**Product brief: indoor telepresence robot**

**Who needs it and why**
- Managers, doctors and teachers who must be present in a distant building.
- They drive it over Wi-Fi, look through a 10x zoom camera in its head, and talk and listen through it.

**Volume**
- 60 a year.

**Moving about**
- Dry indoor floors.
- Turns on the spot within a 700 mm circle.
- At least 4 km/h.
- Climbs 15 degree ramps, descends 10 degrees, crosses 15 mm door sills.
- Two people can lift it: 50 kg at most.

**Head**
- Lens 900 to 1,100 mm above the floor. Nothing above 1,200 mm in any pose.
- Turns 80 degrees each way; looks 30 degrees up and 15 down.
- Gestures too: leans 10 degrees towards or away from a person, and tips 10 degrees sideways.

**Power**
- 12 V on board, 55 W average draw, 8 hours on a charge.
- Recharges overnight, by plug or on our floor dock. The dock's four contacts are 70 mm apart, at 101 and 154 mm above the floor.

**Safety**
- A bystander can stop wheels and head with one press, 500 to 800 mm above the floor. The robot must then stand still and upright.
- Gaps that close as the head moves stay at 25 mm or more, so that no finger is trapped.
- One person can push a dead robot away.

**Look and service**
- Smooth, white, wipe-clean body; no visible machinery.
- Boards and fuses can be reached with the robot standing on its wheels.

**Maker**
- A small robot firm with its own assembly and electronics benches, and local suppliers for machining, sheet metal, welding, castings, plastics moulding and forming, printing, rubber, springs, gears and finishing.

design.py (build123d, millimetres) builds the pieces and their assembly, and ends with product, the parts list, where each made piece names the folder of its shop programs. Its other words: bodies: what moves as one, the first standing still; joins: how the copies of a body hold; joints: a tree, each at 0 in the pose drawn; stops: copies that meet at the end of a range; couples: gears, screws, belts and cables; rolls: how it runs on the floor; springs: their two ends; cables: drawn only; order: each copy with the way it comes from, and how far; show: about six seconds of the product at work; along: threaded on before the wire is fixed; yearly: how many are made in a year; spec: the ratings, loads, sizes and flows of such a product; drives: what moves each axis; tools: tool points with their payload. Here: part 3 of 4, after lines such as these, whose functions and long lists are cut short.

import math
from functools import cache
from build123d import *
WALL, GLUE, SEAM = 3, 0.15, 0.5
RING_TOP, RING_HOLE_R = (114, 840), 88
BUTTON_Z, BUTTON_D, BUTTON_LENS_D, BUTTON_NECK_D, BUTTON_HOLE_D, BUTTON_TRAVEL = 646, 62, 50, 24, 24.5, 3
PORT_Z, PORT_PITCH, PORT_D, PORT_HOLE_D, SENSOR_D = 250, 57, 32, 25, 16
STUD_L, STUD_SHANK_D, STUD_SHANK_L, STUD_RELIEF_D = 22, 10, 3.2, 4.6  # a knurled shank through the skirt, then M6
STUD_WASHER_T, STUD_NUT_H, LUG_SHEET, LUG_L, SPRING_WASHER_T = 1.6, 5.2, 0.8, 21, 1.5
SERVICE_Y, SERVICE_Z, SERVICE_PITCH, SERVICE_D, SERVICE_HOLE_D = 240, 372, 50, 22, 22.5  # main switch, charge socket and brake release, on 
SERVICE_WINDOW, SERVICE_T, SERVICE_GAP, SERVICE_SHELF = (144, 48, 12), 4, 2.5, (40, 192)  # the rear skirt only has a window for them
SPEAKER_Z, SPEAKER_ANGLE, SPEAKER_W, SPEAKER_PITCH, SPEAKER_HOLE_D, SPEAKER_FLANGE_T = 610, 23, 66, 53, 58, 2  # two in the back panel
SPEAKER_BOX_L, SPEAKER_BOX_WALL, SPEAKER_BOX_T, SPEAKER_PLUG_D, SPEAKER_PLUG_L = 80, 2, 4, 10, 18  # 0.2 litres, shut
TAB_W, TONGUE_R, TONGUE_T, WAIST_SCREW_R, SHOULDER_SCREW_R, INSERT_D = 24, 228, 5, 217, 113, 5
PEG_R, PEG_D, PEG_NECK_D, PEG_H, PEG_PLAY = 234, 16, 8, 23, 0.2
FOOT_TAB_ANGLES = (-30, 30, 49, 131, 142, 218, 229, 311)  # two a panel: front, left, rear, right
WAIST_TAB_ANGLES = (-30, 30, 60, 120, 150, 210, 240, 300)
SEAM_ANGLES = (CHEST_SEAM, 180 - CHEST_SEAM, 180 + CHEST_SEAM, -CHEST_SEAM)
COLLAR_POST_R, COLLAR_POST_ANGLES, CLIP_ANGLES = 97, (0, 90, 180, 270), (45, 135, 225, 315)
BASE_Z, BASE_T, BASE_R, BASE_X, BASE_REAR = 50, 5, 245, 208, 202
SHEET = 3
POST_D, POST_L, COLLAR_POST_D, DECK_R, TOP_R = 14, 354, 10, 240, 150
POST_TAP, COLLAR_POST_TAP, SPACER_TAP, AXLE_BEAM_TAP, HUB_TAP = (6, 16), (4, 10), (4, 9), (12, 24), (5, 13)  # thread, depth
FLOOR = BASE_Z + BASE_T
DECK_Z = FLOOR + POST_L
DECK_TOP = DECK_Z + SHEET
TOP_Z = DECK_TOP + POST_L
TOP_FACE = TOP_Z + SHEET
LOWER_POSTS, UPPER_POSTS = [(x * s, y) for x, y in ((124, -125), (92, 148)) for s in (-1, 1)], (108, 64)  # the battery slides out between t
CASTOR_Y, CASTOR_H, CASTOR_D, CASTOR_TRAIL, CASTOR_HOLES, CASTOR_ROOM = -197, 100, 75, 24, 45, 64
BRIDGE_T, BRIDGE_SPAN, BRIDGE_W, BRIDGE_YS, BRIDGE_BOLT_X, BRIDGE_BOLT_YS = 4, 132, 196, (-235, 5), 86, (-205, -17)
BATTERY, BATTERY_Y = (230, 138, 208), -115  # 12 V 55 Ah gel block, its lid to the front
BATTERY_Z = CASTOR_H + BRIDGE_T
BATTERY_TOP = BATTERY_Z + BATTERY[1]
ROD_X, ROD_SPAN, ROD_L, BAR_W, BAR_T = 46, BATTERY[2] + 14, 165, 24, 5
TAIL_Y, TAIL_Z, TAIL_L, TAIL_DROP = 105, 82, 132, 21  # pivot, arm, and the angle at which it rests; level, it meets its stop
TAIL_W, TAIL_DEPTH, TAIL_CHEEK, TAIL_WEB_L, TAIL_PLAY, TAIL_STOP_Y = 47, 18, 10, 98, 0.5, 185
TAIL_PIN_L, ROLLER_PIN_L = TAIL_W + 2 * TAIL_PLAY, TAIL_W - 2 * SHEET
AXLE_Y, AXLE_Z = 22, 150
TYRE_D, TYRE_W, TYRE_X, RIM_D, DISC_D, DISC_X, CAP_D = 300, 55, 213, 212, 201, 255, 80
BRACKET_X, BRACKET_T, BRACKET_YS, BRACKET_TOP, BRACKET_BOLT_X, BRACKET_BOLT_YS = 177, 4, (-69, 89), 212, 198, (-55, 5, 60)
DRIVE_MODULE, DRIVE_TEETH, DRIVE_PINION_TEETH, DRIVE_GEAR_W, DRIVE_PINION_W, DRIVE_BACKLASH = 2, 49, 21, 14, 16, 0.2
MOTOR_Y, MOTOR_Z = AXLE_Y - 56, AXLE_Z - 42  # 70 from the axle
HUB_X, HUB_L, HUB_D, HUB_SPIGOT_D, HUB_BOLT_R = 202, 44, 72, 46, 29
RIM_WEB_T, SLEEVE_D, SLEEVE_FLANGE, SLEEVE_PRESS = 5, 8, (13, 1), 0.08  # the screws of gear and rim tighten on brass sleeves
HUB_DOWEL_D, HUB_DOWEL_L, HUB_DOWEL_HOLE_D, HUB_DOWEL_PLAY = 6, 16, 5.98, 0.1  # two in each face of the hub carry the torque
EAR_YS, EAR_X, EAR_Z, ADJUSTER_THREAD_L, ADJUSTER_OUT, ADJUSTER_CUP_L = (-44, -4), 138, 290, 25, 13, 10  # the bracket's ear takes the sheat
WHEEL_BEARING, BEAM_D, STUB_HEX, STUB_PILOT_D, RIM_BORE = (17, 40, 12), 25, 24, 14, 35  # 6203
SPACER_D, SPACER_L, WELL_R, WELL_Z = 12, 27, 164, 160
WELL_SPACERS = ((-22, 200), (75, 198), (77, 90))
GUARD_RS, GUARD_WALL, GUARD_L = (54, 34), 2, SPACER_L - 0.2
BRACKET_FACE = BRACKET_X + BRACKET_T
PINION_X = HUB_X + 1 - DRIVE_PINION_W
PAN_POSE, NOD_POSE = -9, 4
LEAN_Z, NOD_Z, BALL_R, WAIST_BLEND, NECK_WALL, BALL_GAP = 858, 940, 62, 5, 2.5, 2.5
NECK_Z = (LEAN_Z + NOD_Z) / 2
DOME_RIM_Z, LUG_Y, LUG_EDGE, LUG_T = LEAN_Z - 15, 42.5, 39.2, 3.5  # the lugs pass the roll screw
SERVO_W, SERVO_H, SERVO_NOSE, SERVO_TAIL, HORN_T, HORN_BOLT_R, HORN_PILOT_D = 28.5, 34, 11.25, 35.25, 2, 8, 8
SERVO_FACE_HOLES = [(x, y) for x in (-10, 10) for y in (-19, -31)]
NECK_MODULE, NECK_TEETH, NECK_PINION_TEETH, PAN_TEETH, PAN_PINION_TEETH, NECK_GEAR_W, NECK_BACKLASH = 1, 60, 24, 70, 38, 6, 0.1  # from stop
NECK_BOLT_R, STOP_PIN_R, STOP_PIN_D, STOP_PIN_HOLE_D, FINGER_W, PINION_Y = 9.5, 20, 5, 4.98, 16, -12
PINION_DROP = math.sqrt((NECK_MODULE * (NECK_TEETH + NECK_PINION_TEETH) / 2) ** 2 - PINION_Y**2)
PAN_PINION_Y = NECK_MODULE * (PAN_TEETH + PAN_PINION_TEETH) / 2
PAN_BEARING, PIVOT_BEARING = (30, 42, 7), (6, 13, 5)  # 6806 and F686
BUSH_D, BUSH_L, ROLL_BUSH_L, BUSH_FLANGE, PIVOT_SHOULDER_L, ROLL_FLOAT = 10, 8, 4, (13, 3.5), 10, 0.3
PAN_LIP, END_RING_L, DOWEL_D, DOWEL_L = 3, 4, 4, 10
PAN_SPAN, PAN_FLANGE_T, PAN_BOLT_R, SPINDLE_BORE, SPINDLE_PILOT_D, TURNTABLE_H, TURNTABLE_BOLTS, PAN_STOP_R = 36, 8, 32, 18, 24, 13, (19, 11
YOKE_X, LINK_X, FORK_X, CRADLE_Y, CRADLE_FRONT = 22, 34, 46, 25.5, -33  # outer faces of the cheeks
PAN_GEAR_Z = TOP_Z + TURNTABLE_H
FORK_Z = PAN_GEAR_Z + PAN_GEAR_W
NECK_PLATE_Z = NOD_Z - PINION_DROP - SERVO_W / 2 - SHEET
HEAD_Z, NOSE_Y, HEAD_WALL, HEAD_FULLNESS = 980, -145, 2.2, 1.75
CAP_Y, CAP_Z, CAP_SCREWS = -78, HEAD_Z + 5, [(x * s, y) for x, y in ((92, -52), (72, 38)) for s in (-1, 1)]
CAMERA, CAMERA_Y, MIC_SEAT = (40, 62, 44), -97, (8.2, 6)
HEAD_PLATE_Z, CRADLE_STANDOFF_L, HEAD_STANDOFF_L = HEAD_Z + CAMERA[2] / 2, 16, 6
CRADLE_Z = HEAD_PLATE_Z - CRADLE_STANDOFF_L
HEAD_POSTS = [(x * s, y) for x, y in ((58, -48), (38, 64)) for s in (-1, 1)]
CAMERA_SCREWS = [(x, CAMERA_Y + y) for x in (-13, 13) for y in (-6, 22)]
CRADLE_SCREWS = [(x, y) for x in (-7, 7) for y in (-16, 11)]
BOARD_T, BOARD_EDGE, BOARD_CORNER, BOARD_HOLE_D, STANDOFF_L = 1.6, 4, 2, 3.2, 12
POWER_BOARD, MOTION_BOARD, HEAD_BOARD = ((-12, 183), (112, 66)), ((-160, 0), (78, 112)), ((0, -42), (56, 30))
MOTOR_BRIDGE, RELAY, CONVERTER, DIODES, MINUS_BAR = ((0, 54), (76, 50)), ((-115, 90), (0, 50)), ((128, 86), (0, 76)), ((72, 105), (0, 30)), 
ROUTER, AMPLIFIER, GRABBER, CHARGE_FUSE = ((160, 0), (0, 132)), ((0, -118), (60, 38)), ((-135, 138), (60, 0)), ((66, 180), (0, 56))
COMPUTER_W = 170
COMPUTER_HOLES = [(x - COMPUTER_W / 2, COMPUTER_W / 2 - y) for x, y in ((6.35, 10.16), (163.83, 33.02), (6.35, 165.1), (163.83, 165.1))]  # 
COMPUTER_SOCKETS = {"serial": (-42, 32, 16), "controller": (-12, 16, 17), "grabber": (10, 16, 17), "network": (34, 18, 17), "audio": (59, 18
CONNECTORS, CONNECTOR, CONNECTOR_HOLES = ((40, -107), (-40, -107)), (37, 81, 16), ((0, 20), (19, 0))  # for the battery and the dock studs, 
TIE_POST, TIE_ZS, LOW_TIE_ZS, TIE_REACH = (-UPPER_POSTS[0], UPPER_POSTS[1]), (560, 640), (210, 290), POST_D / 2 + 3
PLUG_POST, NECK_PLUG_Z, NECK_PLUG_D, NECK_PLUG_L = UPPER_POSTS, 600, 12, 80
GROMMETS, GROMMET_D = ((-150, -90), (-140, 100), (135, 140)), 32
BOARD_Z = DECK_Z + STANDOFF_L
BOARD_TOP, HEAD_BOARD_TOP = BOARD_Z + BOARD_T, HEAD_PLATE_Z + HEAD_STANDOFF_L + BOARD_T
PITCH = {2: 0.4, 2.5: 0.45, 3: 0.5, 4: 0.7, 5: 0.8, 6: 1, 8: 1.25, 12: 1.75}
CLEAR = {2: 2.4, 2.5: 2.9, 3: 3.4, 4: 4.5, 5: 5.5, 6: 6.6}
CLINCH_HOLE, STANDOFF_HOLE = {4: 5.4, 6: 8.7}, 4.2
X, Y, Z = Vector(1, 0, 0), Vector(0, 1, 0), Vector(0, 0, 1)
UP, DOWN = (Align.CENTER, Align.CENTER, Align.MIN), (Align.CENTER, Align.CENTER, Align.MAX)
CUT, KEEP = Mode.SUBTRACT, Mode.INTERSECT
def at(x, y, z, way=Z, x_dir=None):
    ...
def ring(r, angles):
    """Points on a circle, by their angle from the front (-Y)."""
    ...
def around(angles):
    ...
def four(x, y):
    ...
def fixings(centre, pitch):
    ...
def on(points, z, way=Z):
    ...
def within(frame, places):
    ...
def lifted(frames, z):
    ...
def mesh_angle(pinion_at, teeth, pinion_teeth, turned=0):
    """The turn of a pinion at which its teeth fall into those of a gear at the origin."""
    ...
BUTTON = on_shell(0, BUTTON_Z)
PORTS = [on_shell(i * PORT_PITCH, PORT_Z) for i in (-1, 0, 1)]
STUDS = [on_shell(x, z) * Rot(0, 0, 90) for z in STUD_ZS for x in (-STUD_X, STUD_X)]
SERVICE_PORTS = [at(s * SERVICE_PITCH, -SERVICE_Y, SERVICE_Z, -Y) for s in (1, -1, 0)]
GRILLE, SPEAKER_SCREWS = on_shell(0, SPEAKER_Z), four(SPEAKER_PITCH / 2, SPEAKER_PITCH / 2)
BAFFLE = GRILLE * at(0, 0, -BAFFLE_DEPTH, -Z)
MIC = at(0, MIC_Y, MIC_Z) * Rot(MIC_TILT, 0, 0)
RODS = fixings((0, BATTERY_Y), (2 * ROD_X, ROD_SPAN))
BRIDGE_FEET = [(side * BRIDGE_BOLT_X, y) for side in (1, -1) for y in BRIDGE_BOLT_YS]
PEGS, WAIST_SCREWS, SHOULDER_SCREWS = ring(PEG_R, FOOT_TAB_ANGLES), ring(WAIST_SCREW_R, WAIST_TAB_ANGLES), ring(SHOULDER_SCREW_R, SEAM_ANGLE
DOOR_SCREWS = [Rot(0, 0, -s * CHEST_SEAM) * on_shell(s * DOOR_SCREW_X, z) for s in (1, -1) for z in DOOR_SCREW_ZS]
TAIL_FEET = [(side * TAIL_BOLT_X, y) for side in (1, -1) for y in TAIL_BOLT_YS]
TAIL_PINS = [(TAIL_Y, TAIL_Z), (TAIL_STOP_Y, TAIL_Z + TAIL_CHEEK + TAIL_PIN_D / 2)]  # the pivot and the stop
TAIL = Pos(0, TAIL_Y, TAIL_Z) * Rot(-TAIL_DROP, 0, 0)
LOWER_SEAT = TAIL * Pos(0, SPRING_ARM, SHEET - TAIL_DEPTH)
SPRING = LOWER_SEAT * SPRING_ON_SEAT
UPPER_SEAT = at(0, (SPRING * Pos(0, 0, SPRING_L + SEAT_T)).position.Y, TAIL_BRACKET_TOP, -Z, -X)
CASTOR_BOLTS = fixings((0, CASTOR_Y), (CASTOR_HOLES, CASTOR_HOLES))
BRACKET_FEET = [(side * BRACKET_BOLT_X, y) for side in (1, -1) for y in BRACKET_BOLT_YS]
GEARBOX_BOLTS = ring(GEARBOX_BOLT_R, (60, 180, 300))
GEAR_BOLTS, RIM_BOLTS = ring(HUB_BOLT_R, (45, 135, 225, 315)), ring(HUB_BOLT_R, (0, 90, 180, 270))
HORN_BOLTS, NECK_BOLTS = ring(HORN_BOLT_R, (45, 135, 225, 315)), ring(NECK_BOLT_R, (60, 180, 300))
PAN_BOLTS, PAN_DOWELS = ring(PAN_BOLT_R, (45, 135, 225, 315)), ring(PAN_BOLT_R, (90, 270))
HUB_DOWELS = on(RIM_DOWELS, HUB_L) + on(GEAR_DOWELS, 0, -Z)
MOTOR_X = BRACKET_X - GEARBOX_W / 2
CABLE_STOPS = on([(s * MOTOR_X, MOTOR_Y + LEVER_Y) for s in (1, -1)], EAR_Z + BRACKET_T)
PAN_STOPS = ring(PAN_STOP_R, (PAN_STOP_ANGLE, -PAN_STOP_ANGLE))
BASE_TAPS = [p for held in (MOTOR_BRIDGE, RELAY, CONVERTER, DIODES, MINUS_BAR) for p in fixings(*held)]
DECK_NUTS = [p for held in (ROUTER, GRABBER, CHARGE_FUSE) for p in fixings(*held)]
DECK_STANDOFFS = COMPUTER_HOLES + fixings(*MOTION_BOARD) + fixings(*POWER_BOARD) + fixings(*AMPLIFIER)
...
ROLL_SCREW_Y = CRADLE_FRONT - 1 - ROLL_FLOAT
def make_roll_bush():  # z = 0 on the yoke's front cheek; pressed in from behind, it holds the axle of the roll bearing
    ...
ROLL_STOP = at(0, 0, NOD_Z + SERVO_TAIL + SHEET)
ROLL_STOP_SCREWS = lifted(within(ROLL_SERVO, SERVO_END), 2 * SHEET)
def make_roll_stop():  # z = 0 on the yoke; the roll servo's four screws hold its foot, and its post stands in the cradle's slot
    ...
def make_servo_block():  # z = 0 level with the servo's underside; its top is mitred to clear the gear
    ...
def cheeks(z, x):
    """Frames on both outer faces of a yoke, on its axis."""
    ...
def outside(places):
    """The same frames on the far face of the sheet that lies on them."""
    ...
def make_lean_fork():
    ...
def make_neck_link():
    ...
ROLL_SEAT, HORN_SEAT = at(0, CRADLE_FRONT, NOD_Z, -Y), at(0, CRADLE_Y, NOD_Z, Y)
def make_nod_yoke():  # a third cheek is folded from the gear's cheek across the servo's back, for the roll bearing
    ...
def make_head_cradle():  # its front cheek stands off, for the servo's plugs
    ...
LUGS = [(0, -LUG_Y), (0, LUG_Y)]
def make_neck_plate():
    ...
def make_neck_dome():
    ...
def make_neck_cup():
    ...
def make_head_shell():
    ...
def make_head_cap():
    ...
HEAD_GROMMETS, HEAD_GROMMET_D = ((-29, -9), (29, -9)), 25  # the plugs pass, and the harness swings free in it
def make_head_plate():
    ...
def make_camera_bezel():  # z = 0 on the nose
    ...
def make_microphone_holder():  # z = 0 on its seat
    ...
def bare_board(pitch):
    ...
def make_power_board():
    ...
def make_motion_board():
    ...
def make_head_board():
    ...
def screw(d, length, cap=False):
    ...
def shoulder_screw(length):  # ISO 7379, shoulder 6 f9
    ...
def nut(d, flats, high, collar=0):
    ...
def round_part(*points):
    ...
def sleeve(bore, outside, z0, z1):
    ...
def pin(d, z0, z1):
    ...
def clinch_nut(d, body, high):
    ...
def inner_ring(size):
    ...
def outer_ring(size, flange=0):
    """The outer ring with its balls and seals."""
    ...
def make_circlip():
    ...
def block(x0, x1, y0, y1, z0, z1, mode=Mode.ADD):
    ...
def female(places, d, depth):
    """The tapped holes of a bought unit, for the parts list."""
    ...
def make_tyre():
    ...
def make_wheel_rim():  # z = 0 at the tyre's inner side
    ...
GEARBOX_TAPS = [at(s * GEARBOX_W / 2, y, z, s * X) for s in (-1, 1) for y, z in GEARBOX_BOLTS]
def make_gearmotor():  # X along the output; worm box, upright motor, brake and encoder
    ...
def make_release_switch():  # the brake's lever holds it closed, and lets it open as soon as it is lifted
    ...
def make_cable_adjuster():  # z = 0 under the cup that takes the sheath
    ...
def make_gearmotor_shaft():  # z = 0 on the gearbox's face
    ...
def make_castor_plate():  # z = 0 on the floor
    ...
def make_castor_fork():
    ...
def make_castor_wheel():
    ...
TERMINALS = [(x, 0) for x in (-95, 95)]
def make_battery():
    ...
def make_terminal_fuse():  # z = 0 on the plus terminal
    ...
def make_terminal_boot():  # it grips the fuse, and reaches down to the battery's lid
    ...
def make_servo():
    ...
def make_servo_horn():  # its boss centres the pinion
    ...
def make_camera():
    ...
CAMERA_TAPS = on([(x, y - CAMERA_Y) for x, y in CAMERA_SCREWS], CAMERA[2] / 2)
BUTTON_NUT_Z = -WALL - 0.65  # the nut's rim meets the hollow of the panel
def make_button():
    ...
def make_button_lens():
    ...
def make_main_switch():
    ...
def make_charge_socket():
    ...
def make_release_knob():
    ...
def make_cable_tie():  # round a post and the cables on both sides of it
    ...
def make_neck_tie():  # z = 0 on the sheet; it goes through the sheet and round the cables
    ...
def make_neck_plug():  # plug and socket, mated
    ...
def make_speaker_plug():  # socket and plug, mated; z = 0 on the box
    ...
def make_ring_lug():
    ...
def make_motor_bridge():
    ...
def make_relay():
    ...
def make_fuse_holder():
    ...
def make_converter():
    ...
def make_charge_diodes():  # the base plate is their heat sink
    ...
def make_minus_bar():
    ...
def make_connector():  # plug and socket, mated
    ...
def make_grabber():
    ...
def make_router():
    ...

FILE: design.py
def make_computer():  # Mini-ITX
    edge = COMPUTER_W / 2
    with BuildPart() as computer:
        with BuildSketch():
            Rectangle(COMPUTER_W, COMPUTER_W)
            circles(COMPUTER_HOLES, CLEAR[3])
        extrude(amount=BOARD_T)
        block(-40, 30, -25, 30, BOARD_T, 7)  # heat sink
        with Locations((-5, 2.5, 7)), GridLocations(6, 0, 12, 1):
            Box(1.5, 55, 22, align=UP)
        block(-36, 36, -72, -42, BOARD_T, 9)  # memory
        block(45, 72, -40, 30, BOARD_T, 8)  # flash disk
        block(-76, -64, -26, 26, BOARD_T, 14)  # supply plug
        for x, w, h in COMPUTER_SOCKETS.values():
            block(x - w / 2, x + w / 2, edge - 23, edge, BOARD_T, h)
    return computer.part


def make_amplifier():
    with BuildPart() as amplifier:
        add(bare_board(AMPLIFIER[1]))
        with Locations((0, 0, BOARD_T)), GridLocations(4, 0, 6, 1):
            Box(1.5, 20, 12, align=UP)
        with Locations((-19, 4, BOARD_T), (19, 4, BOARD_T)):
            Cylinder(4, 12, align=UP)
        block(-22, 22, -21, -13, BOARD_T, 10)  # supply, input and speakers
    return amplifier.part


def make_speaker():  # it plays along -Z
    with BuildPart() as speaker:
        with BuildSketch():
            RectangleRounded(SPEAKER_W, SPEAKER_W, 7)
            circles(SPEAKER_SCREWS, CLEAR[4])
        extrude(amount=SPEAKER_FLANGE_T)
        add(round_part((0, 2), (30, 2), (18, 16), (22, 16), (22, 29), (0, 29)))
        add(round_part((0, 0), (28, 0), (9, 12), (0, 9)), mode=CUT)
    return speaker.part


def grommet(d, t):
    r = d / 2
    return round_part((r - 3, -1.5), (r + 2, -1.5), (r + 2, 0), (r, 0), (r, t), (r + 2, t), (r + 2, t + 1.5), (r - 3, t + 1.5))


# ---------------------------------------------------------------- where the copies stand
SIDES = (1, -1)  # the robot's left, then its right
PAN = Rot(0, 0, PAN_POSE)
NOD = PAN * Pos(0, 0, NOD_Z) * Rot(NOD_POSE, 0, 0) * Pos(0, 0, -NOD_Z)
REAR = Rot(0, 0, 180)
CASTOR = Pos(0, CASTOR_Y, 0)
SERVICE = within(REAR, SERVICE_PORTS)
NOSE = NOD * at(0, NOSE_Y, HEAD_Z, -Y)


def axle(x, sides=SIDES):
    return [at(s * x, AXLE_Y, AXLE_Z, s * X, s * Y) for s in sides]


def motor_axis(x):
    turn = lambda s: mesh_angle((s * (MOTOR_Y - AXLE_Y), MOTOR_Z - AXLE_Z), DRIVE_TEETH, DRIVE_PINION_TEETH)
    return [at(s * x, MOTOR_Y, MOTOR_Z, s * X, s * Y) * Rot(0, 0, turn(s)) for s in SIDES]


def on_brackets(points, x, way=1):
    return [at(s * x, y, z, way * s * X) for s in SIDES for y, z in points]

def each(frames, places):
    return [frame * place for frame in frames for place in places]


def horn_frame(gear, y, turned=0):
    """A neck pinion's frame: on its horn, turned into mesh."""
    return gear * Pos(y, -PINION_DROP, 0) * Rot(0, 0, mesh_angle((y, -PINION_DROP), NECK_TEETH, NECK_PINION_TEETH, turned))


SERVOS = [PAN_SERVO, PAN * LEAN_SERVO, PAN * NOD_SERVO, NOD * ROLL_SERVO]
HORNS = [at(0, PAN_PINION_Y, TOP_Z + HORN_T) * Rot(0, 0, mesh_angle((0, PAN_PINION_Y), PAN_TEETH, PAN_PINION_TEETH, PAN_POSE)),
         PAN * horn_frame(LEAN_GEAR, -PINION_Y), PAN * horn_frame(NOD_GEAR, PINION_Y, NOD_POSE), SERVOS[3] * Pos(0, 0, HORN_T)]
NECK_GEARS = [PAN * LEAN_GEAR, NOD * NOD_GEAR]
PIVOTS = within(PAN, cheeks(LEAN_Z, LINK_X)) + within(NOD, cheeks(NOD_Z, YOKE_X))
PIVOT_BEARINGS = lifted(PIVOTS, BUSH_L) + [NOD * ROLL_SEAT * Pos(0, 0, 1 - PIVOT_BEARING[2])]
DOOR = within(REAR, DOOR_SCREWS)
BATTERY_FOOT = at(0, BATTERY_Y + BATTERY[2] / 2, BATTERY_Z + BATTERY[1] / 2, -Y, -X)
PLUS, MINUS = [BATTERY_FOOT * Pos(x, y, BATTERY[2] + 4) for x, y in TERMINALS]
GEARMOTORS = [Pos(s * MOTOR_X, MOTOR_Y, MOTOR_Z) for s in SIDES]
GEAR_SLEEVES, RIM_SLEEVES = each(axle(HUB_X - DRIVE_GEAR_W), on(GEAR_BOLTS, 0, -Z)), each(axle(HUB_X + HUB_L), on(RIM_BOLTS, RIM_WEB_T))
SPEAKERS = [turn * BAFFLE for turn in around((180 - SPEAKER_ANGLE, 180 + SPEAKER_ANGLE))]
SPEAKER_PLUGS = lifted(SPEAKERS, SPEAKER_FLANGE_T + SPEAKER_BOX_L)
# Behind the skirt each stud has a washer, a nut, the lug of a link to its neighbour, a spring washer and a second nut; the upper two have their lead's lug too.
STUD_BACKS = [p * at(0, 0, -STUD_SHANK_L, -Z) for p in STUDS]
LINK_LUGS = [p * Pos(0, 0, STUD_WASHER_T + STUD_NUT_H) * Rot(0, 0, math.copysign(90, p.position.X)) for p in STUD_BACKS]
LEAD_LUGS = lifted(STUD_BACKS[2:], STUD_WASHER_T + STUD_NUT_H + LUG_SHEET)
SPRING_WASHERS = lifted(LINK_LUGS[:2] + LEAD_LUGS, LUG_SHEET)
TIES = on([TIE_POST], TIE_ZS[0]) + on([TIE_POST], TIE_ZS[1]) + [p for z in LOW_TIE_ZS for p in on(LOWER_POSTS[2:], z)]
NECK_PLUG = Pos(PLUG_POST[0] + (POST_D + NECK_PLUG_D) / 2, PLUG_POST[1], NECK_PLUG_Z)
PLUG_TIES = [Pos(PLUG_POST[0] + NECK_PLUG_D / 2, PLUG_POST[1], NECK_PLUG_Z + z) for z in (-22, 17)] + on([PLUG_POST], TIE_ZS[0] - 20)
NECK_TIES = [PAN * FORK_TIE, PAN * LINK_TIE, NOD * YOKE_TIE, NOD * HEAD_TIE]
PAN_BEARINGS = on([(0, 0)], TOP_Z - PAN_SPAN) + on([(0, 0)], TOP_Z - PAN_BEARING[2])
WHEEL_BEARINGS = axle(HUB_X) + axle(HUB_X + HUB_L - WHEEL_BEARING[2])

if __name__ == "__main__":
    post, spacer, standoff, jamb, peg = make_post(), make_spacer(), sleeve(3, STANDOFF_HOLE, 0, STANDOFF_L), make_door_jamb(), make_skirt_peg()
    tail_pin, spring_seat, connector, tie = make_tail_pin(), make_spring_seat(), make_connector(), make_cable_tie()
    foot_tab, waist_tab, seam_strip, shoulder_tab, clip = make_foot_tab(), make_waist_tab(), make_seam_strip(), make_shoulder_tab(), make_collar_clip()
    flank_panel, sensor_holder, stud, collar_post, battery_bar = make_flank_panel(), make_sensor_holder(), make_charging_stud(), make_collar_post(), make_battery_bar()
    gearmotor, motor_shaft, drive_pinion, stub_axle, hub = make_gearmotor(), make_gearmotor_shaft(), make_drive_pinion(), make_stub_axle(), make_wheel_hub()
    wheel_gear, inner_spacer, outer_spacer, well = make_wheel_gear(), make_wheel_inner_spacer(), make_wheel_outer_spacer(), make_wheel_well()
    guard, tyre, rim, disc, hub_cap, speaker = make_gear_guard(), make_tyre(), make_wheel_rim(), make_wheel_disc(), make_hub_cap(), make_speaker()
    servo, horn, neck_gear, neck_pinion, bush = make_servo(), make_servo_horn(), make_neck_gear(), make_neck_pinion(), make_pivot_bush()
    gear_sleeve, rim_sleeve, release_switch, adjuster, lug = make_gear_sleeve(), make_rim_sleeve(), make_release_switch(), make_cable_adjuster(), make_ring_lug()
    baffle, speaker_box, speaker_plug, neck_tie = make_speaker_baffle(), make_speaker_box(), make_speaker_plug(), make_neck_tie()
    assembly = Compound(children=[
        Pos(0, 0, BASE_Z) * make_base_plate(),  # Base plate-1
        *[p * clinch_nut(6, 11, 4) for p in on(BRACKET_FEET + BRIDGE_FEET + TAIL_FEET, BASE_Z, -Z) + on(RODS, CASTOR_H, -Z)],  # Base nut
        Location() * make_castor_bridge(),  # Castor bridge-1
        *[p * screw(6, 14) for p in on(BRACKET_FEET, FLOOR + BRACKET_T) + on(BRIDGE_FEET, FLOOR + BRIDGE_T) + on(TAIL_FEET, FLOOR + SHEET)],  # Foot bolt
        CASTOR * make_castor_plate(),  # Castor plate-1
        CASTOR * make_castor_fork(),  # Castor fork-1
        CASTOR * at(0, CASTOR_TRAIL, CASTOR_D / 2, X) * make_castor_wheel(),  # Castor wheel-1
        *[p * round_part((0, 0), (3, 0), (3, 15.4), (2.4, 16), (0, 16)) for p in on(CASTOR_BOLTS, BATTERY_Z, -Z)],  # Castor stud
        *[p * nut(6, 10, 5.2, 1.8) for p in on(CASTOR_BOLTS, CASTOR_H - 3, -Z)],  # Castor nut
        Location() * make_tail_bracket(),  # Tail bracket-1
        TAIL * make_tail_arm(),  # Tail arm-1
        *[at(-TAIL_PIN_L / 2, y, z, X) * tail_pin for y, z in TAIL_PINS],  # Tail pin
        TAIL * at(-ROLLER_PIN_L / 2, TAIL_L, 0, X) * make_roller_pin(),  # Roller pin-1
        TAIL * at(TAIL_PLAY - ROLLER_PIN_L / 2, TAIL_L, 0, X) * make_tail_roller(),  # Tail roller-1
        *[p * screw(5, 12) for p in tail_holes(TAIL_PIN_L / 2 + SHEET, TAIL_PINS) + within(TAIL, tail_holes(TAIL_W / 2, [(TAIL_L, 0)]))],  # Tail screw
        *[p * spring_seat for p in (LOWER_SEAT, UPPER_SEAT)],  # Spring seat
        SPRING * make_tail_spring(),  # Tail spring-1
        Location() * make_left_bracket(),  # Left drive bracket-1
        Location() * make_right_bracket(),  # Right drive bracket-1
        axle(-BRACKET_X)[0] * make_axle_beam(),  # Axle beam-1
        *[p * stub_axle for p in axle(BRACKET_FACE)],  # Stub axle
        *[p * gearmotor for p in GEARMOTORS],  # Gearmotor
        *[p * release_switch for p in GEARMOTORS],  # Release switch
        *[p * adjuster for p in lifted(CABLE_STOPS, ADJUSTER_OUT)],  # Cable adjuster
        *[p * nut(6, 10, 3) for p in CABLE_STOPS],  # Adjuster nut
        *[p * motor_shaft for p in motor_axis(BRACKET_X)],  # Gearmotor shaft
        *[p * screw(6, 14) for p in on_brackets([(MOTOR_Y + y, MOTOR_Z + z) for y, z in GEARBOX_BOLTS], BRACKET_FACE)],  # Gearmotor screw
        *[p * drive_pinion for p in motor_axis(PINION_X)],  # Drive pinion
        *[p * sleeve(5.3, 15, 0, 1.2) for p in motor_axis(PINION_X + DRIVE_PINION_W)],  # Pinion washer
        *[p * screw(5, 12) for p in motor_axis(PINION_X + DRIVE_PINION_W + 1.2)],  # Pinion screw
        *[p * hub for p in axle(HUB_X)],  # Wheel hub
        *[p * inner_ring(WHEEL_BEARING) for p in WHEEL_BEARINGS],  # Wheel bearing inner
        *[p * outer_ring(WHEEL_BEARING) for p in WHEEL_BEARINGS],  # Wheel bearing outer
        *[p * inner_spacer for p in axle(HUB_X + WHEEL_BEARING[2])],  # Wheel inner spacer
        *[p * outer_spacer for p in axle(HUB_X + WHEEL_BEARING[2])],  # Wheel outer spacer
        *[p * wheel_gear for p in axle(HUB_X - DRIVE_GEAR_W)],  # Wheel gear
        *[p * pin(HUB_DOWEL_D, -HUB_DOWEL_L / 2, HUB_DOWEL_L / 2) for p in each(axle(HUB_X), HUB_DOWELS)],  # Hub dowel
        *[p * gear_sleeve for p in GEAR_SLEEVES],  # Gear sleeve
        *[p * screw(5, 25) for p in lifted(GEAR_SLEEVES, SLEEVE_FLANGE[1])],  # Wheel gear screw
        *[p * sleeve(8.4, 24, 0, 2) for p in axle(HUB_X + HUB_L)],  # Axle washer
        *[p * screw(8, 16) for p in axle(HUB_X + HUB_L + 2)],  # Axle screw
        *[p * spacer for p in on_brackets(WELL_SPACERS, BRACKET_FACE) + on(PAN_STOPS, TOP_FACE)],  # Spacer
        *[p * screw(4, 10) for p in on_brackets(WELL_SPACERS, BRACKET_X, -1) + on(PAN_STOPS, TOP_Z, -Z)],  # Spacer screw
        *[at(x, 0, 0, X) * guard for x in (BRACKET_FACE, -BRACKET_FACE - GUARD_L)],  # Gear guard
        *[at(x, 0, 0, X) * well for x in (BRACKET_FACE + SPACER_L, -BRACKET_FACE - SPACER_L - SHEET)],  # Wheel well
        *[p * screw(4, 10) for p in on_brackets(WELL_SPACERS, BRACKET_FACE + SPACER_L + SHEET)],  # Well screw
        *[p * rim for p in axle(TYRE_X)],  # Wheel rim
        *[p * tyre for p in axle(TYRE_X)],  # Tyre
        *[p * rim_sleeve for p in RIM_SLEEVES],  # Rim sleeve
        *[p * screw(5, 16) for p in lifted(RIM_SLEEVES, SLEEVE_FLANGE[1])],  # Rim screw
        *[p * disc for p in axle(DISC_X)],  # Wheel disc
        *[p * hub_cap for p in axle(DISC_X + SHEET)],  # Hub cap
        BATTERY_FOOT * make_battery(),  # Battery-1
        *[p * pin(6, -ROD_L, 0) for p in on(RODS, CASTOR_H - 6 + ROD_L)],  # Battery rod
        *[p * nut(6, 10, 5.2) for p in on(RODS, BATTERY_Z)],  # Rod nut
        *[Pos(x, BATTERY_Y, BATTERY_TOP) * battery_bar for x in (-ROD_X, ROD_X)],  # Battery bar
        *[p * nut(6, 10, 5.2, 1.8) for p in on(RODS, BATTERY_TOP + BAR_T)],  # Bar nut
        PLUS * make_terminal_fuse(),  # Main fuse-1
        *[p * screw(6, 12) for p in (PLUS * Pos(0, 0, 3), MINUS)],  # Terminal screw
        PLUS * make_terminal_boot(),  # Terminal boot-1
        Pos(*MOTOR_BRIDGE[0], FLOOR) * make_motor_bridge(),  # Motor bridge-1
        Pos(*RELAY[0], FLOOR) * make_relay(),  # Stop relay-1
        Pos(*CONVERTER[0], FLOOR) * make_converter(),  # Converter-1
        Pos(*DIODES[0], FLOOR) * make_charge_diodes(),  # Charge diodes-1
        Pos(*MINUS_BAR[0], FLOOR) * make_minus_bar(),  # Minus bar-1
        *[p * screw(4, 8) for p in on(BASE_TAPS, FLOOR + 2) + on(DECK_NUTS, DECK_TOP + 2)],  # Unit screw
        *[p * standoff for p in on(DECK_STANDOFFS, DECK_Z)],  # Standoff
        *[p * screw(3, 6) for p in on(DECK_STANDOFFS, BOARD_TOP)],  # Board screw
        *[p * post for p in on(LOWER_POSTS, FLOOR) + on(four(*UPPER_POSTS), DECK_TOP)],  # Post
        *[p * screw(6, 16) for p in on(LOWER_POSTS, BASE_Z, -Z) + on(LOWER_POSTS, DECK_TOP)],  # Post screw
        *[p * screw(6, 16) for p in on(four(*UPPER_POSTS), DECK_Z, -Z) + on(four(*UPPER_POSTS), TOP_FACE)],  # Post screw
        Pos(0, 0, DECK_Z) * make_deck(),  # Deck-1
        *[p * clinch_nut(4, 7.9, 2) for p in on(DECK_NUTS, DECK_Z, -Z) + on(SHOULDER_SCREWS, TOP_Z, -Z)],  # Deck nut
        *[p * tie for p in TIES + PLUG_TIES],  # Cable tie
        NECK_PLUG * make_neck_plug(),  # Neck plug-1
        *[p * grommet(GROMMET_D, SHEET) for p in on(GROMMETS, DECK_Z)],  # Grommet
        *[p * connector for p in on(CONNECTORS, DECK_Z)],  # Power connector
        *[p * screw(3, 20, cap=True) for p in on(DECK_TAPS, DECK_Z - CONNECTOR[2], -Z)],  # Connector screw
        Pos(0, 0, BOARD_Z) * make_computer(),  # Computer-1
        Pos(*MOTION_BOARD[0], BOARD_Z) * make_motion_board(),  # Motion board-1
        Pos(*POWER_BOARD[0], BOARD_Z) * make_power_board(),  # Power board-1
        Pos(*AMPLIFIER[0], BOARD_Z) * make_amplifier(),  # Amplifier-1
        Pos(*GRABBER[0], DECK_TOP) * make_grabber(),  # Video grabber-1
        Pos(*CHARGE_FUSE[0], DECK_TOP) * make_fuse_holder(),  # Charge fuse-1
        Pos(*ROUTER[0], DECK_TOP) * make_router(),  # Router-1
        REAR * make_service_panel(),  # Service panel-1
        *[p * screw(4, 8) for p in on(SERVICE_TAPS, DECK_Z - SERVICE_T, -Z)],  # Service screw
        Pos(0, 0, TOP_Z) * make_top_plate(),  # Top plate-1
        Pos(0, 0, TOP_Z) * make_pan_housing(),  # Pan housing-1
        *[p * screw(4, 10) for p in on(PAN_BOLTS, TOP_FACE)],  # Housing screw
        *[p * pin(DOWEL_D, -DOWEL_L, 0) for p in on(PAN_DOWELS, TOP_FACE)],  # Housing dowel
        *[p * inner_ring(PAN_BEARING) for p in PAN_BEARINGS],  # Pan bearing inner
        *[p * outer_ring(PAN_BEARING) for p in PAN_BEARINGS],  # Pan bearing outer
        Pos(0, 0, TOP_Z - PAN_SPAN + PAN_BEARING[2]) * make_pan_inner_spacer(),  # Pan inner spacer-1
        Pos(0, 0, TOP_Z - PAN_SPAN + PAN_BEARING[2]) * make_pan_outer_spacer(),  # Pan outer spacer-1
        PAN * Pos(0, 0, TOP_Z) * make_pan_spindle(),  # Pan spindle-1
        Pos(0, 0, TOP_Z + CIRCLIP_Z) * make_pan_end_ring(),  # Pan end ring-1
        PAN * Pos(0, 0, TOP_Z + CIRCLIP_Z - 1.55) * make_circlip(),  # Circlip-1
        PAN * Pos(0, 0, PAN_GEAR_Z) * make_pan_gear(),  # Pan gear-1
        HORNS[0] * make_pan_pinion(),  # Pan pinion-1
        PAN * make_lean_fork(),  # Lean fork-1
        *[PAN * p * screw(4, 16) for p in on(four(*TURNTABLE_BOLTS), FORK_Z + SHEET)],  # Turntable screw
        *[p * servo for p in SERVOS],  # Servo
        *[p * horn for p in lifted(HORNS, -HORN_T)],  # Servo horn
        *[p * screw(2.5, 8, cap=True) for p in outside(within(PAN_SERVO, on(SERVO_FACE_HOLES, 0)) + each(SERVOS[1:3], SERVO_END) + within(SERVOS[2], SERVO_SIDE))],  # Servo screw
        PAN * BLOCK * make_servo_block(),  # Servo block-1
        *[PAN * p * screw(2.5, 18, cap=True) for p in outside(BLOCK_SCREWS)],  # Block screw
        *[p * screw(2, 6, cap=True) for p in each(HORNS[::3], on(HORN_BOLTS, SHEET))],  # Horn screw
        *[p * neck_pinion for p in HORNS[1:3]],  # Neck pinion
        *[p * screw(2, 10, cap=True) for p in each(HORNS[1:3], on(HORN_BOLTS, NECK_GEAR_W))],  # Neck pinion screw
        *[p * neck_gear for p in NECK_GEARS],  # Neck gear
        *[p * screw(3, 10) for p in each(NECK_GEARS, on(NECK_BOLTS, NECK_GEAR_W))],  # Neck gear screw
        *[p * pin(STOP_PIN_D, 0, 12) for p in each(NECK_GEARS, on([(0, -STOP_PIN_R)], 0))],  # Stop pin
        PAN * make_neck_link(),  # Neck link-1
        NOD * make_nod_yoke(),  # Nod yoke-1
        NOD * make_head_cradle(),  # Head cradle-1
        *[NOD * p * sleeve(3, STANDOFF_HOLE, 0, CRADLE_STANDOFF_L) for p in on(CRADLE_SCREWS, CRADLE_Z)],  # Cradle standoff
        NOD * ROLL_STOP * make_roll_stop(),  # Roll stop-1
        *[NOD * p * screw(2.5, 10, cap=True) for p in ROLL_STOP_SCREWS],  # Roll stop screw
        NOD * ROLL_BUSH * make_roll_bush(),  # Roll bush-1
        *[p * bush for p in PIVOTS],  # Pivot bush
        *[p * inner_ring(PIVOT_BEARING) for p in PIVOT_BEARINGS],  # Pivot bearing inner
        *[p * outer_ring(PIVOT_BEARING, flange=1) for p in PIVOT_BEARINGS],  # Pivot bearing outer
        *[p * shoulder_screw(PIVOT_SHOULDER_L) for p in lifted(PIVOTS, BUSH_L + PIVOT_BEARING[2])],  # Pivot screw
        NOD * at(0, ROLL_SCREW_Y, NOD_Z, -Y) * shoulder_screw(PIVOT_SHOULDER_L),  # Roll screw-1
        *[p * neck_tie for p in NECK_TIES],  # Neck tie
        PAN * Pos(0, 0, NECK_PLATE_Z) * make_neck_plate(),  # Neck plate-1
        PAN * make_neck_dome(),  # Neck dome-1
        PAN * make_neck_cup(),  # Neck cup-1
        *[PAN * p * screw(3, 20, cap=True) for p in on(LUGS, NECK_Z + LUG_T)],  # Neck cover screw
        NOD * make_head_shell(),  # Head shell-1
        NOD * make_head_cap(),  # Head cap-1
        NOD * Pos(0, 0, HEAD_PLATE_Z) * make_head_plate(),  # Head plate-1
        *[NOD * p * grommet(HEAD_GROMMET_D, SHEET) for p in on(HEAD_GROMMETS, HEAD_PLATE_Z)],  # Head grommet
        *[NOD * p * sleeve(3, 4, -6, 0) for p in on(HEAD_POSTS, HEAD_PLATE_Z) + on(CAP_SCREWS, CAP_Z, -Z)],  # Head insert
        *[NOD * p * screw(3, 8) for p in on(CAMERA_SCREWS + HEAD_POSTS + CRADLE_SCREWS, HEAD_PLATE_Z + SHEET)],  # Head screw
        *[NOD * p * screw(3, 10, cap=True) for p in on(CAP_SCREWS, CAP_Z - 4, -Z)],  # Cap screw
        NOD * Pos(0, CAMERA_Y, HEAD_Z) * make_camera(),  # Camera-1
        NOSE * make_camera_bezel(),  # Camera bezel-1
        NOD * MIC * Pos(0, 0, -1) * make_microphone_holder(),  # Microphone holder-1
        NOD * MIC * pin(8.1, -7, -2),  # Microphone-1
        *[NOD * p * sleeve(3, STANDOFF_HOLE, 0, HEAD_STANDOFF_L) for p in on(fixings(*HEAD_BOARD), HEAD_PLATE_Z)],  # Head standoff
        NOD * Pos(*HEAD_BOARD[0], HEAD_PLATE_Z + HEAD_STANDOFF_L) * make_head_board(),  # Head board-1
        *[NOD * p * screw(3, 6) for p in on(fixings(*HEAD_BOARD), HEAD_BOARD_TOP)],  # Head board screw
        Location() * make_front_skirt(),  # Front skirt-1
        Rot(0, 0, 90) * make_left_skirt(),  # Left skirt-1
        REAR * make_rear_skirt(),  # Rear skirt-1
        Rot(0, 0, -90) * make_right_skirt(),  # Right skirt-1
        *[p * foot_tab for p in around(FOOT_TAB_ANGLES)],  # Foot tab
        *[p * waist_tab for p in around(WAIST_TAB_ANGLES)],  # Waist tab
        *[p * peg for p in on(PEGS, FLOOR)],  # Skirt peg
        *[p * screw(4, 30) for p in on(PEGS, FLOOR + PEG_H)],  # Peg screw
        *[p * sleeve(4, INSERT_D, -8, 0) for p in on(WAIST_SCREWS, DECK_Z) + lifted(DOOR, -WALL - GLUE - 0.1) + each(SPEAKERS, on(SPEAKER_SCREWS, 0))],  # Panel insert
        *[p * screw(4, 25) for p in on(WAIST_SCREWS, DECK_TOP)],  # Skirt screw
        *[p * sensor_holder for p in PORTS],  # Sensor holder
        *[p * pin(SENSOR_D, -11, 1) for p in PORTS],  # Range sensor
        *[p * stud for p in STUDS],  # Charging stud
        *[p * sleeve(6.4, 18, 0, STUD_WASHER_T) for p in STUD_BACKS],  # Stud washer
        *[p * nut(6, 10, STUD_NUT_H) for p in lifted(STUD_BACKS, STUD_WASHER_T) + lifted(SPRING_WASHERS, SPRING_WASHER_T)],  # Stud nut
        *[p * lug for p in LINK_LUGS + LEAD_LUGS],  # Ring lug
        *[p * sleeve(6.4, 14, 0, SPRING_WASHER_T) for p in SPRING_WASHERS],  # Spring washer
        SERVICE[0] * make_main_switch(),  # Main switch-1
        SERVICE[1] * make_charge_socket(),  # Charge socket-1
        SERVICE[2] * make_release_knob(),  # Release knob-1

        *[p * at(0, 0, -SERVICE_T, -Z) * nut(SERVICE_D, 27, 4) for p in SERVICE],  # Panel nut
        Location() * make_chest_panel(),  # Chest panel-1
        REAR * make_back_panel(),  # Back panel-1
        *[p * baffle for p in SPEAKERS],  # Speaker baffle
        *[p * speaker for p in SPEAKERS],  # Speaker
        *[p * speaker_box for p in lifted(SPEAKERS, SPEAKER_FLANGE_T)],  # Speaker box
        *[p * screw(4, 12) for p in each(SPEAKERS, on(SPEAKER_SCREWS, SPEAKER_FLANGE_T + SPEAKER_BOX_T))],  # Speaker screw
        *[p * speaker_plug for p in SPEAKER_PLUGS],  # Speaker plug
        *[p * jamb for p in around(SEAM_ANGLES[1:3])],  # Door jamb
        *[p * screw(4, 12) for p in DOOR],  # Door screw
        *[p * flank_panel for p in around((90, -90))],  # Flank panel
        *[p * seam_strip for p in around(SEAM_ANGLES[::3])],  # Seam strip
        *[p * shoulder_tab for p in around(SEAM_ANGLES)],  # Shoulder tab
        *[p * screw(4, 12) for p in on(SHOULDER_SCREWS, TOP_FACE + 6)],  # Shoulder screw
        BUTTON * make_button(),  # Stop button-1
        BUTTON * make_button_lens(),  # Stop button lens-1
        BUTTON * sleeve(BUTTON_NECK_D, 32, BUTTON_NUT_Z - 7, BUTTON_NUT_Z),  # Button nut-1
        *[p * collar_post for p in on(ring(COLLAR_POST_R, COLLAR_POST_ANGLES), TOP_FACE)],  # Collar post
        *[p * screw(4, 10) for p in on(ring(COLLAR_POST_R, COLLAR_POST_ANGLES), TOP_Z, -Z) + on(ring(COLLAR_POST_R, COLLAR_POST_ANGLES), RING_TOP[1])],  # Collar screw
        Location() * make_collar_ring(),  # Collar ring-1
        Location() * make_collar(),  # Collar-1
        *[p * clip for p in around(CLIP_ANGLES)],  # Collar clip
    ])


# ---------------------------------------------------------------- the product
def copies(name, first, last=None):
    """Copies first to last of a piece; with one number, the first so many."""
    return [f"{name}-{i}" for i in (range(first, last + 1) if last else range(1, first + 1))]


def one(*names, n=1):
    return [f"{name}-{n}" for name in names]


def made(names, material, finish):
    return {name: {"folder": name.lower().replace(" ", "_"), "material": material, "finish": finish} for name in names}


def standard(size, *names):
    return {name: {"bought": size} for name in names}


def unit(what, finish, material, grams, **more):
    return {"bought": what, "finish": finish, "material": material, "grams": grams, **more}


def fine(male, d, pitch, z0, z1):
    return [{"male": male, "d": d, "pitch": pitch, "from": [0, 0, z0], "to": [0, 0, z1]}]


def put(names, way=None, travel=30, **more):
    return {"put": names, **({"from": list(way), "travel": travel} if way is not None else {}), **more}


def singly(name, first, ways, travel=30):
    return [put([f"{name}-{first + i}"], way, travel) for i, way in enumerate(ways)]


def group(name, *steps):
    return {"group": name, "steps": list(steps)}


def out(frame):
    return frame.z_axis.direction


def point(frame, x=0, y=0, z=0):
    return [round(v, 3) for v in (frame * Pos(x, y, z)).position]


WHITE, BLACK = "#f1f1ee plastic", "#16161a plastic"
GEARMOTOR = "worm gear motor 12 V 100 W 3000 rpm, 15:1, with spring-applied brake, hand release with its microswitch, and Hall encoder"
SERVO = "metal-geared bus servo 12 V, 350:1, 4.1 N m, with magnetic absolute encoder"
WHEEL, SWIVEL_CASTOR = "drive wheel 300 x 55, foam rubber tyre on a nylon rim", "swivel castor 75 mm, 60 kg, plate 60 x 60"
STOP_BUTTON = "illuminated latching push button 60 mm, 12 V lamp, normally closed"
ACROSS, AHEAD, GAZE, CROWN = PAN.x_axis.direction, -PAN.y_axis.direction, -NOD.y_axis.direction, NOD.z_axis.direction

pieces = {
    **made(["Front skirt", "Rear skirt", "Left skirt", "Right skirt", "Chest panel", "Back panel", "Flank panel", "Collar ring", "Collar"], "ABS", WHITE),
    **made(["Foot tab", "Waist tab", "Door jamb", "Seam strip", "Shoulder tab", "Collar clip", "Speaker baffle"], "ABS", WHITE),
    **made(["Head shell", "Head cap", "Neck dome", "Neck cup"], "PA12", "#f1f1ee paint"),
    **made(["Gear guard"], "PETG", BLACK),
    **made(["Spring seat", "Service panel", "Speaker box"], "PA12", BLACK),
    **made(["Tail spring"], "spring steel", "zinc steel"),
    **made(["Wheel well", "Wheel disc", "Sensor holder", "Camera bezel", "Microphone holder"], "ABS", BLACK),
    **made(["Charging stud"], "brass C360", "chrome"),
    **made(["Hub cap"], "aluminium 6061-T6", "aluminium"),
    **made(["Base plate", "Castor bridge", "Left drive bracket", "Right drive bracket", "Tail bracket", "Tail arm"], "aluminium 5052-H32", "black paint"),
    **made(["Deck", "Top plate", "Battery bar", "Lean fork", "Neck link", "Nod yoke", "Head cradle", "Neck plate", "Head plate"], "aluminium 5052-H32", "aluminium"),
    **made(["Post", "Collar post", "Spacer", "Axle beam", "Wheel hub", "Wheel inner spacer", "Wheel outer spacer", "Pan housing", "Pan spindle", "Pan inner spacer", "Pan outer spacer"], "aluminium 6061-T6", "aluminium"),
    **made(["Pan end ring", "Servo block", "Skirt peg", "Roll stop"], "aluminium 6061-T6", "aluminium"),
    **made(["Pan gear", "Neck gear"], "aluminium 7075-T6", "aluminium"),
    **made(["Stub axle", "Drive pinion", "Tail pin", "Roller pin"], "steel C45", "blackened steel"),
    **made(["Wheel gear"], "acetal (POM)", "white plastic"),
    **made(["Tail roller"], "acetal (POM)", BLACK),
    **made(["Pan pinion", "Neck pinion", "Pivot bush", "Roll bush", "Gear sleeve", "Rim sleeve"], "brass C360", "brass"),
    **made(["Power board", "Motion board", "Head board"], "FR4", "green plastic"),
    # The screws of axles, hubs, gears, servo horns and pivots are set with medium threadlocker.
    **standard("ISO7380 M8x16", "Axle screw"),
    **standard("ISO7380 M6x16", "Post screw"),
    **standard("ISO7380 M6x14", "Foot bolt", "Gearmotor screw"),
    **standard("ISO7380 M6x12", "Terminal screw"),
    **standard("ISO7380 M5x25", "Wheel gear screw"),
    **standard("ISO7380 M5x16", "Rim screw"),
    **standard("ISO7380 M5x12", "Pinion screw", "Tail screw"),
    **standard("ISO7380 M4x30", "Peg screw"),
    **standard("ISO7380 M4x25", "Skirt screw"),
    **standard("ISO7380 M4x16", "Turntable screw"),
    **standard("ISO7380 M4x12", "Shoulder screw", "Door screw", "Speaker screw"),
    **standard("ISO7380 M4x10", "Spacer screw", "Well screw", "Housing screw", "Collar screw"),
    **standard("ISO7380 M4x8", "Unit screw", "Service screw"),
    **standard("ISO7380 M3x10", "Neck gear screw"),
    **standard("ISO7380 M3x8", "Head screw"),
    **standard("ISO7380 M3x6", "Board screw", "Head board screw"),
    **standard("ISO4762 M3x20", "Neck cover screw", "Connector screw"),
    **standard("ISO4762 M3x10", "Cap screw"),
    **standard("ISO4762 M2.5x18", "Block screw"),
    **standard("ISO4762 M2.5x10", "Roll stop screw"),
    **standard("ISO4762 M2.5x8", "Servo screw"),
    **standard("ISO4762 M2x10", "Neck pinion screw"),
    **standard("ISO4762 M2x6", "Horn screw"),
    **standard("ISO4032 M6", "Rod nut"),
    **standard("ISO4035 M6", "Adjuster nut"),
    **standard("ISO7040 M6", "Castor nut", "Bar nut"),
    **standard("STUD M6x16", "Castor stud"),
    **standard(f"ROD M6x{ROD_L}", "Battery rod"),
    **standard("CLINCH M6", "Base nut"),
    **standard("CLINCH M4", "Deck nut"),
    **standard("STANDOFF M3x16", "Cradle standoff"),
    **standard("STANDOFF M3x12", "Standoff"),
    **standard("STANDOFF M3x6", "Head standoff"),
    **standard("INSERT M4x8", "Panel insert"),
    **standard("INSERT M3x6", "Head insert"),
    **standard("BEARING 6203", "Wheel bearing inner", "Wheel bearing outer"),
    "Pan bearing inner": unit("ball bearing 6806-2RS, 30 x 42 x 7", "steel", "steel", 9),
    "Pan bearing outer": unit("ball bearing 6806-2RS, 30 x 42 x 7", "steel", "steel", 16),
    "Pivot bearing inner": unit("flanged ball bearing F686ZZ, 6 x 13 x 5", "steel", "steel", 1),
    "Pivot bearing outer": unit("flanged ball bearing F686ZZ, 6 x 13 x 5", "steel", "steel", 2),
    "Circlip": unit("circlip DIN 471, 30 x 1.5", "blackened steel", "spring steel", 3, flexible=True),
    "Stop pin": unit("hardened dowel pin ISO 8734, 5 x 12", "steel", "steel", 2),
    "Hub dowel": unit("hardened dowel pin ISO 8734, 6 x 16", "steel", "steel", 3.5),
    "Housing dowel": unit("hardened dowel pin ISO 8734, 4 x 10", "steel", "steel", 1),
    **{name: unit(f"shoulder screw ISO 7379, 6 x {PIVOT_SHOULDER_L}, M5", "blackened steel", "steel", 6, threads=fine(True, SHOULDER_THREAD[0], PITCH[5], -PIVOT_SHOULDER_L, -PIVOT_SHOULDER_L - SHOULDER_THREAD[1]))
       for name in ("Pivot screw", "Roll screw")},
    "Cable tie": unit("cable tie 4.8 x 120", BLACK, "PA6", 1, flexible=True),
    "Neck tie": unit("cable tie 2.5 x 100", BLACK, "PA6", 0.3, flexible=True),
    "Neck plug": unit("keyed M8 plug and socket, in line, 6 poles", BLACK, "TPU", 16),
    "Speaker plug": unit("keyed panel socket and plug, 2 poles, 10 mm", BLACK, "PA6", 4),
    "Stud washer": unit("brass washer ISO 7093, M6", "brass", "brass", 3),
    "Stud nut": unit("brass nut ISO 4032, M6", "brass", "brass", 2.5, threads=fine(False, 6, PITCH[6], 0, STUD_NUT_H)),
    "Spring washer": unit("conical spring washer DIN 6796, M6", "zinc steel", "spring steel", 1.4),
    "Ring lug": unit("tinned ring terminal M6, for 2.5 mm2", "zinc steel", "copper", 1.5),
    "Cable adjuster": unit("Bowden cable adjuster M6 x 25, for a 5 mm sheath", "zinc steel", "steel", 7, threads=fine(True, 6, PITCH[6], 0, -ADJUSTER_THREAD_L)),
    "Axle washer": unit("washer ISO 7093, M8", "zinc steel", "steel", 6),
    "Pinion washer": unit("washer ISO 7093, M5", "zinc steel", "steel", 1.5),
    "Grommet": unit("open grommet for a 32 mm hole", "black rubber", "rubber", 3),
    "Head grommet": unit("open grommet for a 25 mm hole", "black rubber", "rubber", 2),
    "Tyre": unit(WHEEL, "black rubber", "rubber", 850),
    "Wheel rim": unit(WHEEL, BLACK, "PA6", 480),
    "Gearmotor": unit(GEARMOTOR, "dark grey paint", "steel", 1750, threads=female(GEARBOX_TAPS, 6, 11)),
    "Release switch": unit(GEARMOTOR, BLACK, "PBT-GF30", 3),
    "Gearmotor shaft": unit(GEARMOTOR, "steel", "steel", 130, threads=female([at(0, 0, PINION_X - BRACKET_X + DRIVE_PINION_W - 0.3)], 5, 14)),
    "Castor plate": unit(SWIVEL_CASTOR, "zinc steel", "steel", 130),
    "Castor fork": unit(SWIVEL_CASTOR, "zinc steel", "steel", 130),
    "Castor wheel": unit(SWIVEL_CASTOR, "black rubber", "TPU", 90),
    "Battery": unit("sealed lead-acid gel battery 12 V 55 Ah, M6 terminals", "dark grey plastic", "ABS", 17000, threads=female(on(TERMINALS, BATTERY[2] + 4), 6, 14)),
    "Motor bridge": unit("dual motor driver 12 V, 2 x 25 A, with current limit", "#27408b paint", "aluminium", 110),
    "Stop relay": unit("relay 12 V 70 A, normally open", BLACK, "PA6", 45),
    "Main fuse": unit("battery terminal fuse 50 A on its link, M6", "dark grey plastic", "PA6", 45),
    "Terminal boot": unit("insulating boot for a terminal fuse", "#c0281e plastic", "rubber", 10),
    "Charge fuse": unit("blade fuse 15 A in its holder", BLACK, "PA6", 25),
    "Charge diodes": unit("dual Schottky diode module 45 V, 2 x 60 A, isolated base", BLACK, "PBT-GF30", 30),
    "Converter": unit("buck-boost converter 9 to 18 V in, 12 V 8 A out, with cut-off at 11 V", "aluminium", "aluminium", 160),
    "Minus bar": unit("bus bar 100 A, five terminals, earthed by its base", "brass", "brass", 70),
    "Power connector": unit("keyed power plug and socket, 2 poles, 50 A", "light grey plastic", "PC", 60),
    "Release knob": unit("latching pull knob with twin Bowden cable, 22 mm", BLACK, "PA6", 90, threads=fine(True, SERVICE_D, 1, 0, -16)),
    "Video grabber": unit("USB grabber for composite video and sound, 5 V 1 W", "dark grey plastic", "ABS", 25),
    "Main switch": unit("rotary battery switch 12 V 50 A, 22 mm", "#c0281e plastic", "PA6", 45, threads=fine(True, SERVICE_D, 1, 0, -16)),
    "Charge socket": unit("charge socket, 3 poles, 15 A, 22 mm", BLACK, "PA6", 20, threads=fine(True, SERVICE_D, 1, 0, -16)),
    "Panel nut": unit("panel nut M22 x 1", "zinc steel", "steel", 8, threads=fine(False, SERVICE_D, 1, 0, 4)),
    "Computer": unit("Mini-ITX computer 1.6 GHz, fanless, 12 V 25 W", "green plastic", "FR4", 450),
    "Router": unit("Wi-Fi router 12 V 5 W", "light grey plastic", "ABS", 170),
    "Amplifier": unit("stereo amplifier module 12 V, 2 x 10 W", "#27408b plastic", "FR4", 35),
    "Speaker": unit("loudspeaker 66 mm, 8 ohm, 10 W", "blackened steel", "steel", 120),
    "Servo": unit(SERVO, BLACK, "aluminium", 76, threads=female(on(SERVO_FACE_HOLES, 0) + SERVO_END + SERVO_SIDE, 2.5, 5.5)),
    "Servo horn": unit(SERVO, "aluminium", "aluminium", 6, threads=female(on(HORN_BOLTS, HORN_T), 2, 4.8)),
    "Camera": unit("block camera, 10 x zoom, 720 x 576, 12 V 2 W", BLACK, "ABS", 95, threads=female(CAMERA_TAPS, 3, 6)),
    "Microphone": unit("electret microphone capsule 8 mm", BLACK, "aluminium", 1),
    "Range sensor": unit("ultrasonic range sensor 16 mm, 5 V", BLACK, "aluminium", 6),
    "Stop button": unit(STOP_BUTTON, BLACK, "PC", 35, threads=fine(True, BUTTON_NECK_D, 1.5, 0, -24)),
    "Stop button lens": unit(STOP_BUTTON, "#dcdcdc plastic", "PC", 12),
    "Button nut": unit("ring nut M24 x 1.5", BLACK, "PA6", 3, threads=fine(False, BUTTON_NECK_D, 1.5, BUTTON_NUT_Z, BUTTON_NUT_Z - 7)),
}
pieces["Stub axle"]["threads"] = fine(True, 12, PITCH[12], *STUB_THREAD)
pieces["Axle beam"]["threads"] = female(bar_ends(2 * BRACKET_X), *AXLE_BEAM_TAP)


def wheel_body(n):
    return (one("Wheel hub", "Wheel outer spacer", "Wheel gear", "Wheel rim", "Tyre", "Wheel disc", "Hub cap", n=n) + [f"Wheel bearing outer-{i}" for i in (n, n + 2)]
            + [name for piece in ("Wheel gear screw", "Rim screw", "Gear sleeve", "Rim sleeve", "Hub dowel") for name in copies(piece, 4 * n - 3, 4 * n)])


def pivot_inside(first, last):
    return [name for piece in ("Pivot bush", "Pivot bearing inner", "Pivot screw") for name in copies(piece, first, last)]


bodies = {
    "chassis": ["Base plate-1"],
    "left wheel": wheel_body(1),
    "right wheel": wheel_body(2),
    "left pinion": one("Gearmotor shaft", "Drive pinion", "Pinion washer", "Pinion screw", n=1),
    "right pinion": one("Gearmotor shaft", "Drive pinion", "Pinion washer", "Pinion screw", n=2),
    "castor fork": ["Castor fork-1"],
    "castor wheel": ["Castor wheel-1"],
    "tail arm": one("Tail arm", "Roller pin", "Spring seat") + copies("Tail screw", 5, 6),
    "tail roller": ["Tail roller-1"],
    "button": ["Stop button lens-1"],
    "pan pinion": ["Servo horn-1", "Pan pinion-1", *copies("Horn screw", 4)],
    "turntable": one("Pan spindle", "Pan inner spacer", "Pan end ring", "Circlip", "Pan gear", "Lean fork", "Servo block", "Neck tie") + copies("Pan bearing inner", 2) + copies("Turntable screw", 4)
    + ["Servo-2"] + copies("Servo screw", 5, 8) + copies("Block screw", 3) + copies("Pivot bearing outer", 2),
    "lean pinion": ["Servo horn-2", "Neck pinion-1", *copies("Neck pinion screw", 4)],
    "neck": one("Neck link", "Neck gear", "Stop pin", "Neck plate", "Neck dome", "Neck cup") + copies("Neck gear screw", 3) + pivot_inside(1, 2)
    + ["Servo-3", "Neck tie-2"] + copies("Servo screw", 9, 14) + copies("Pivot bearing outer", 3, 4) + copies("Neck cover screw", 2),
    "nod pinion": ["Servo horn-3", "Neck pinion-2", *copies("Neck pinion screw", 5, 8)],
    "gimbal": ["Nod yoke-1", "Neck gear-2", "Stop pin-2", "Servo-4", "Roll stop-1", "Roll bush-1", "Roll screw-1", "Pivot bearing inner-5", "Neck tie-3"]
    + copies("Neck gear screw", 4, 6) + pivot_inside(3, 4) + copies("Roll stop screw", 4),
    "head": one("Head cradle", "Head plate", "Head shell", "Head cap", "Camera", "Camera bezel", "Microphone holder", "Microphone", "Head board")
    + ["Servo horn-4", "Pivot bearing outer-5", "Neck tie-4"] + copies("Horn screw", 5, 8) + copies("Head insert", 8) + copies("Head screw", 12) + copies("Cap screw", 4)
    + copies("Head grommet", 2) + copies("Head standoff", 4) + copies("Cradle standoff", 4) + copies("Head board screw", 4),
}

SKIRTS = one("Front skirt", "Left skirt", "Rear skirt", "Right skirt")
SEAM_PANELS = [("Chest panel-1", "Flank panel-1"), ("Flank panel-1",), ("Flank panel-2",), ("Flank panel-2", "Chest panel-1")]
SEAM_STRIPS = ["Seam strip-1", "Door jamb-1", "Door jamb-2", "Seam strip-2"]
joins = [
    *[[name, "Base plate-1", "press"] for name in copies("Base nut", 14)],
    *[[name, "Castor bridge-1", "press"] for name in copies("Base nut", 15, 18) + copies("Castor stud", 4)],
    *[[name, "Deck-1", "press"] for name in copies("Standoff", 16) + copies("Deck nut", 6)],
    *[[name, "Top plate-1", "press"] for name in copies("Deck nut", 7, 10)],
    *[[f"Cable tie-{i + 1}", f"Post-{n}", "tie"] for i, n in enumerate((7, 7, 3, 4, 3, 4, 8, 8, 8))],
    *[[f"Cable tie-{n}", "Neck plug-1", "tie"] for n in (7, 8)],
    *[[f"Neck tie-{i + 1}", link, "tie"] for i, link in enumerate(one("Lean fork", "Neck link", "Nod yoke", "Head plate"))],
    ["Terminal boot-1", "Main fuse-1", "press"],
    *[[name, "Head cradle-1", "press"] for name in copies("Cradle standoff", 4)],
    *[[name, "Head plate-1", "press"] for name in copies("Head standoff", 4)],
    *[[f"Wheel bearing outer-{i + 1}", f"Wheel hub-{i % 2 + 1}", "press"] for i in range(4)],
    *[[name, "Pan housing-1", "press"] for name in copies("Pan bearing outer", 2) + copies("Housing dowel", 2)],
    *[[f"Pivot bearing outer-{i + 1}", yoke, "press"] for i, yoke in enumerate(["Lean fork-1"] * 2 + ["Neck link-1"] * 2 + ["Head cradle-1"])],
    *[[f"Pivot bush-{i + 1}", yoke, "press"] for i, yoke in enumerate(["Neck link-1"] * 2 + ["Nod yoke-1"] * 2)],
    *[[f"Stop pin-{n}", f"Neck gear-{n}", "press"] for n in (1, 2)],
    ["Roll bush-1", "Nod yoke-1", "press"],
    *[[f"{piece}-{i + 1}", f"{seat}-{i // 4 + 1}", "press"] for piece, seat in (("Hub dowel", "Wheel hub"), ("Gear sleeve", "Wheel gear"), ("Rim sleeve", "Wheel rim")) for i in range(8)],
    *[[name, "Front skirt-1", "press"] for name in copies("Charging stud", 4)],
    *[[f"{piece}-{n}", other, "glue"] for n in (1, 2) for piece, other in (("Speaker baffle", "Back panel-1"), ("Speaker plug", f"Speaker box-{n}"))],
    *[[f"Hub cap-{n}", f"Wheel rim-{n}", "press"] for n in (1, 2)],
    ["Circlip-1", "Pan spindle-1", "snap"],
    *[[f"{tab}-{i + 1}", SKIRTS[i // 2], "glue"] for tab in ("Foot tab", "Waist tab") for i in range(8)],  # solvent cement, on a jig that sets the seams
    *[[f"Panel insert-{i + 1}", tab, "press"] for i, tab in enumerate(copies("Waist tab", 8) + ["Door jamb-1"] * 2 + ["Door jamb-2"] * 2 + ["Speaker baffle-1"] * 4 + ["Speaker baffle-2"] * 4)],
    *[[name, panel, "glue"] for strip, tab, pair in zip(SEAM_STRIPS, copies("Shoulder tab", 4), SEAM_PANELS) for name in (strip, tab) for panel in pair],
    *[[f"Sensor holder-{n}", other, "glue"] for n in (1, 2, 3) for other in ("Front skirt-1", f"Range sensor-{n}")],
    *[[name, other, how] for name in copies("Collar clip", 4) for other, how in (("Collar-1", "glue"), ("Collar ring-1", "snap"))],
    *[[f"Head insert-{i + 1}", "Head shell-1" if i < 4 else "Head cap-1", "press"] for i in range(8)],
    ["Camera bezel-1", "Head shell-1", "glue"],
    ["Microphone holder-1", "Head shell-1", "glue"], ["Microphone-1", "Microphone holder-1", "glue"],
]


def hinge(name, on_body, moves, where, axis, swing=None):
    return {"name": name, "type": "hinge", "on": on_body, "moves": moves, "at": list(where), "axis": list(axis), **({"range": swing} if swing else {})}
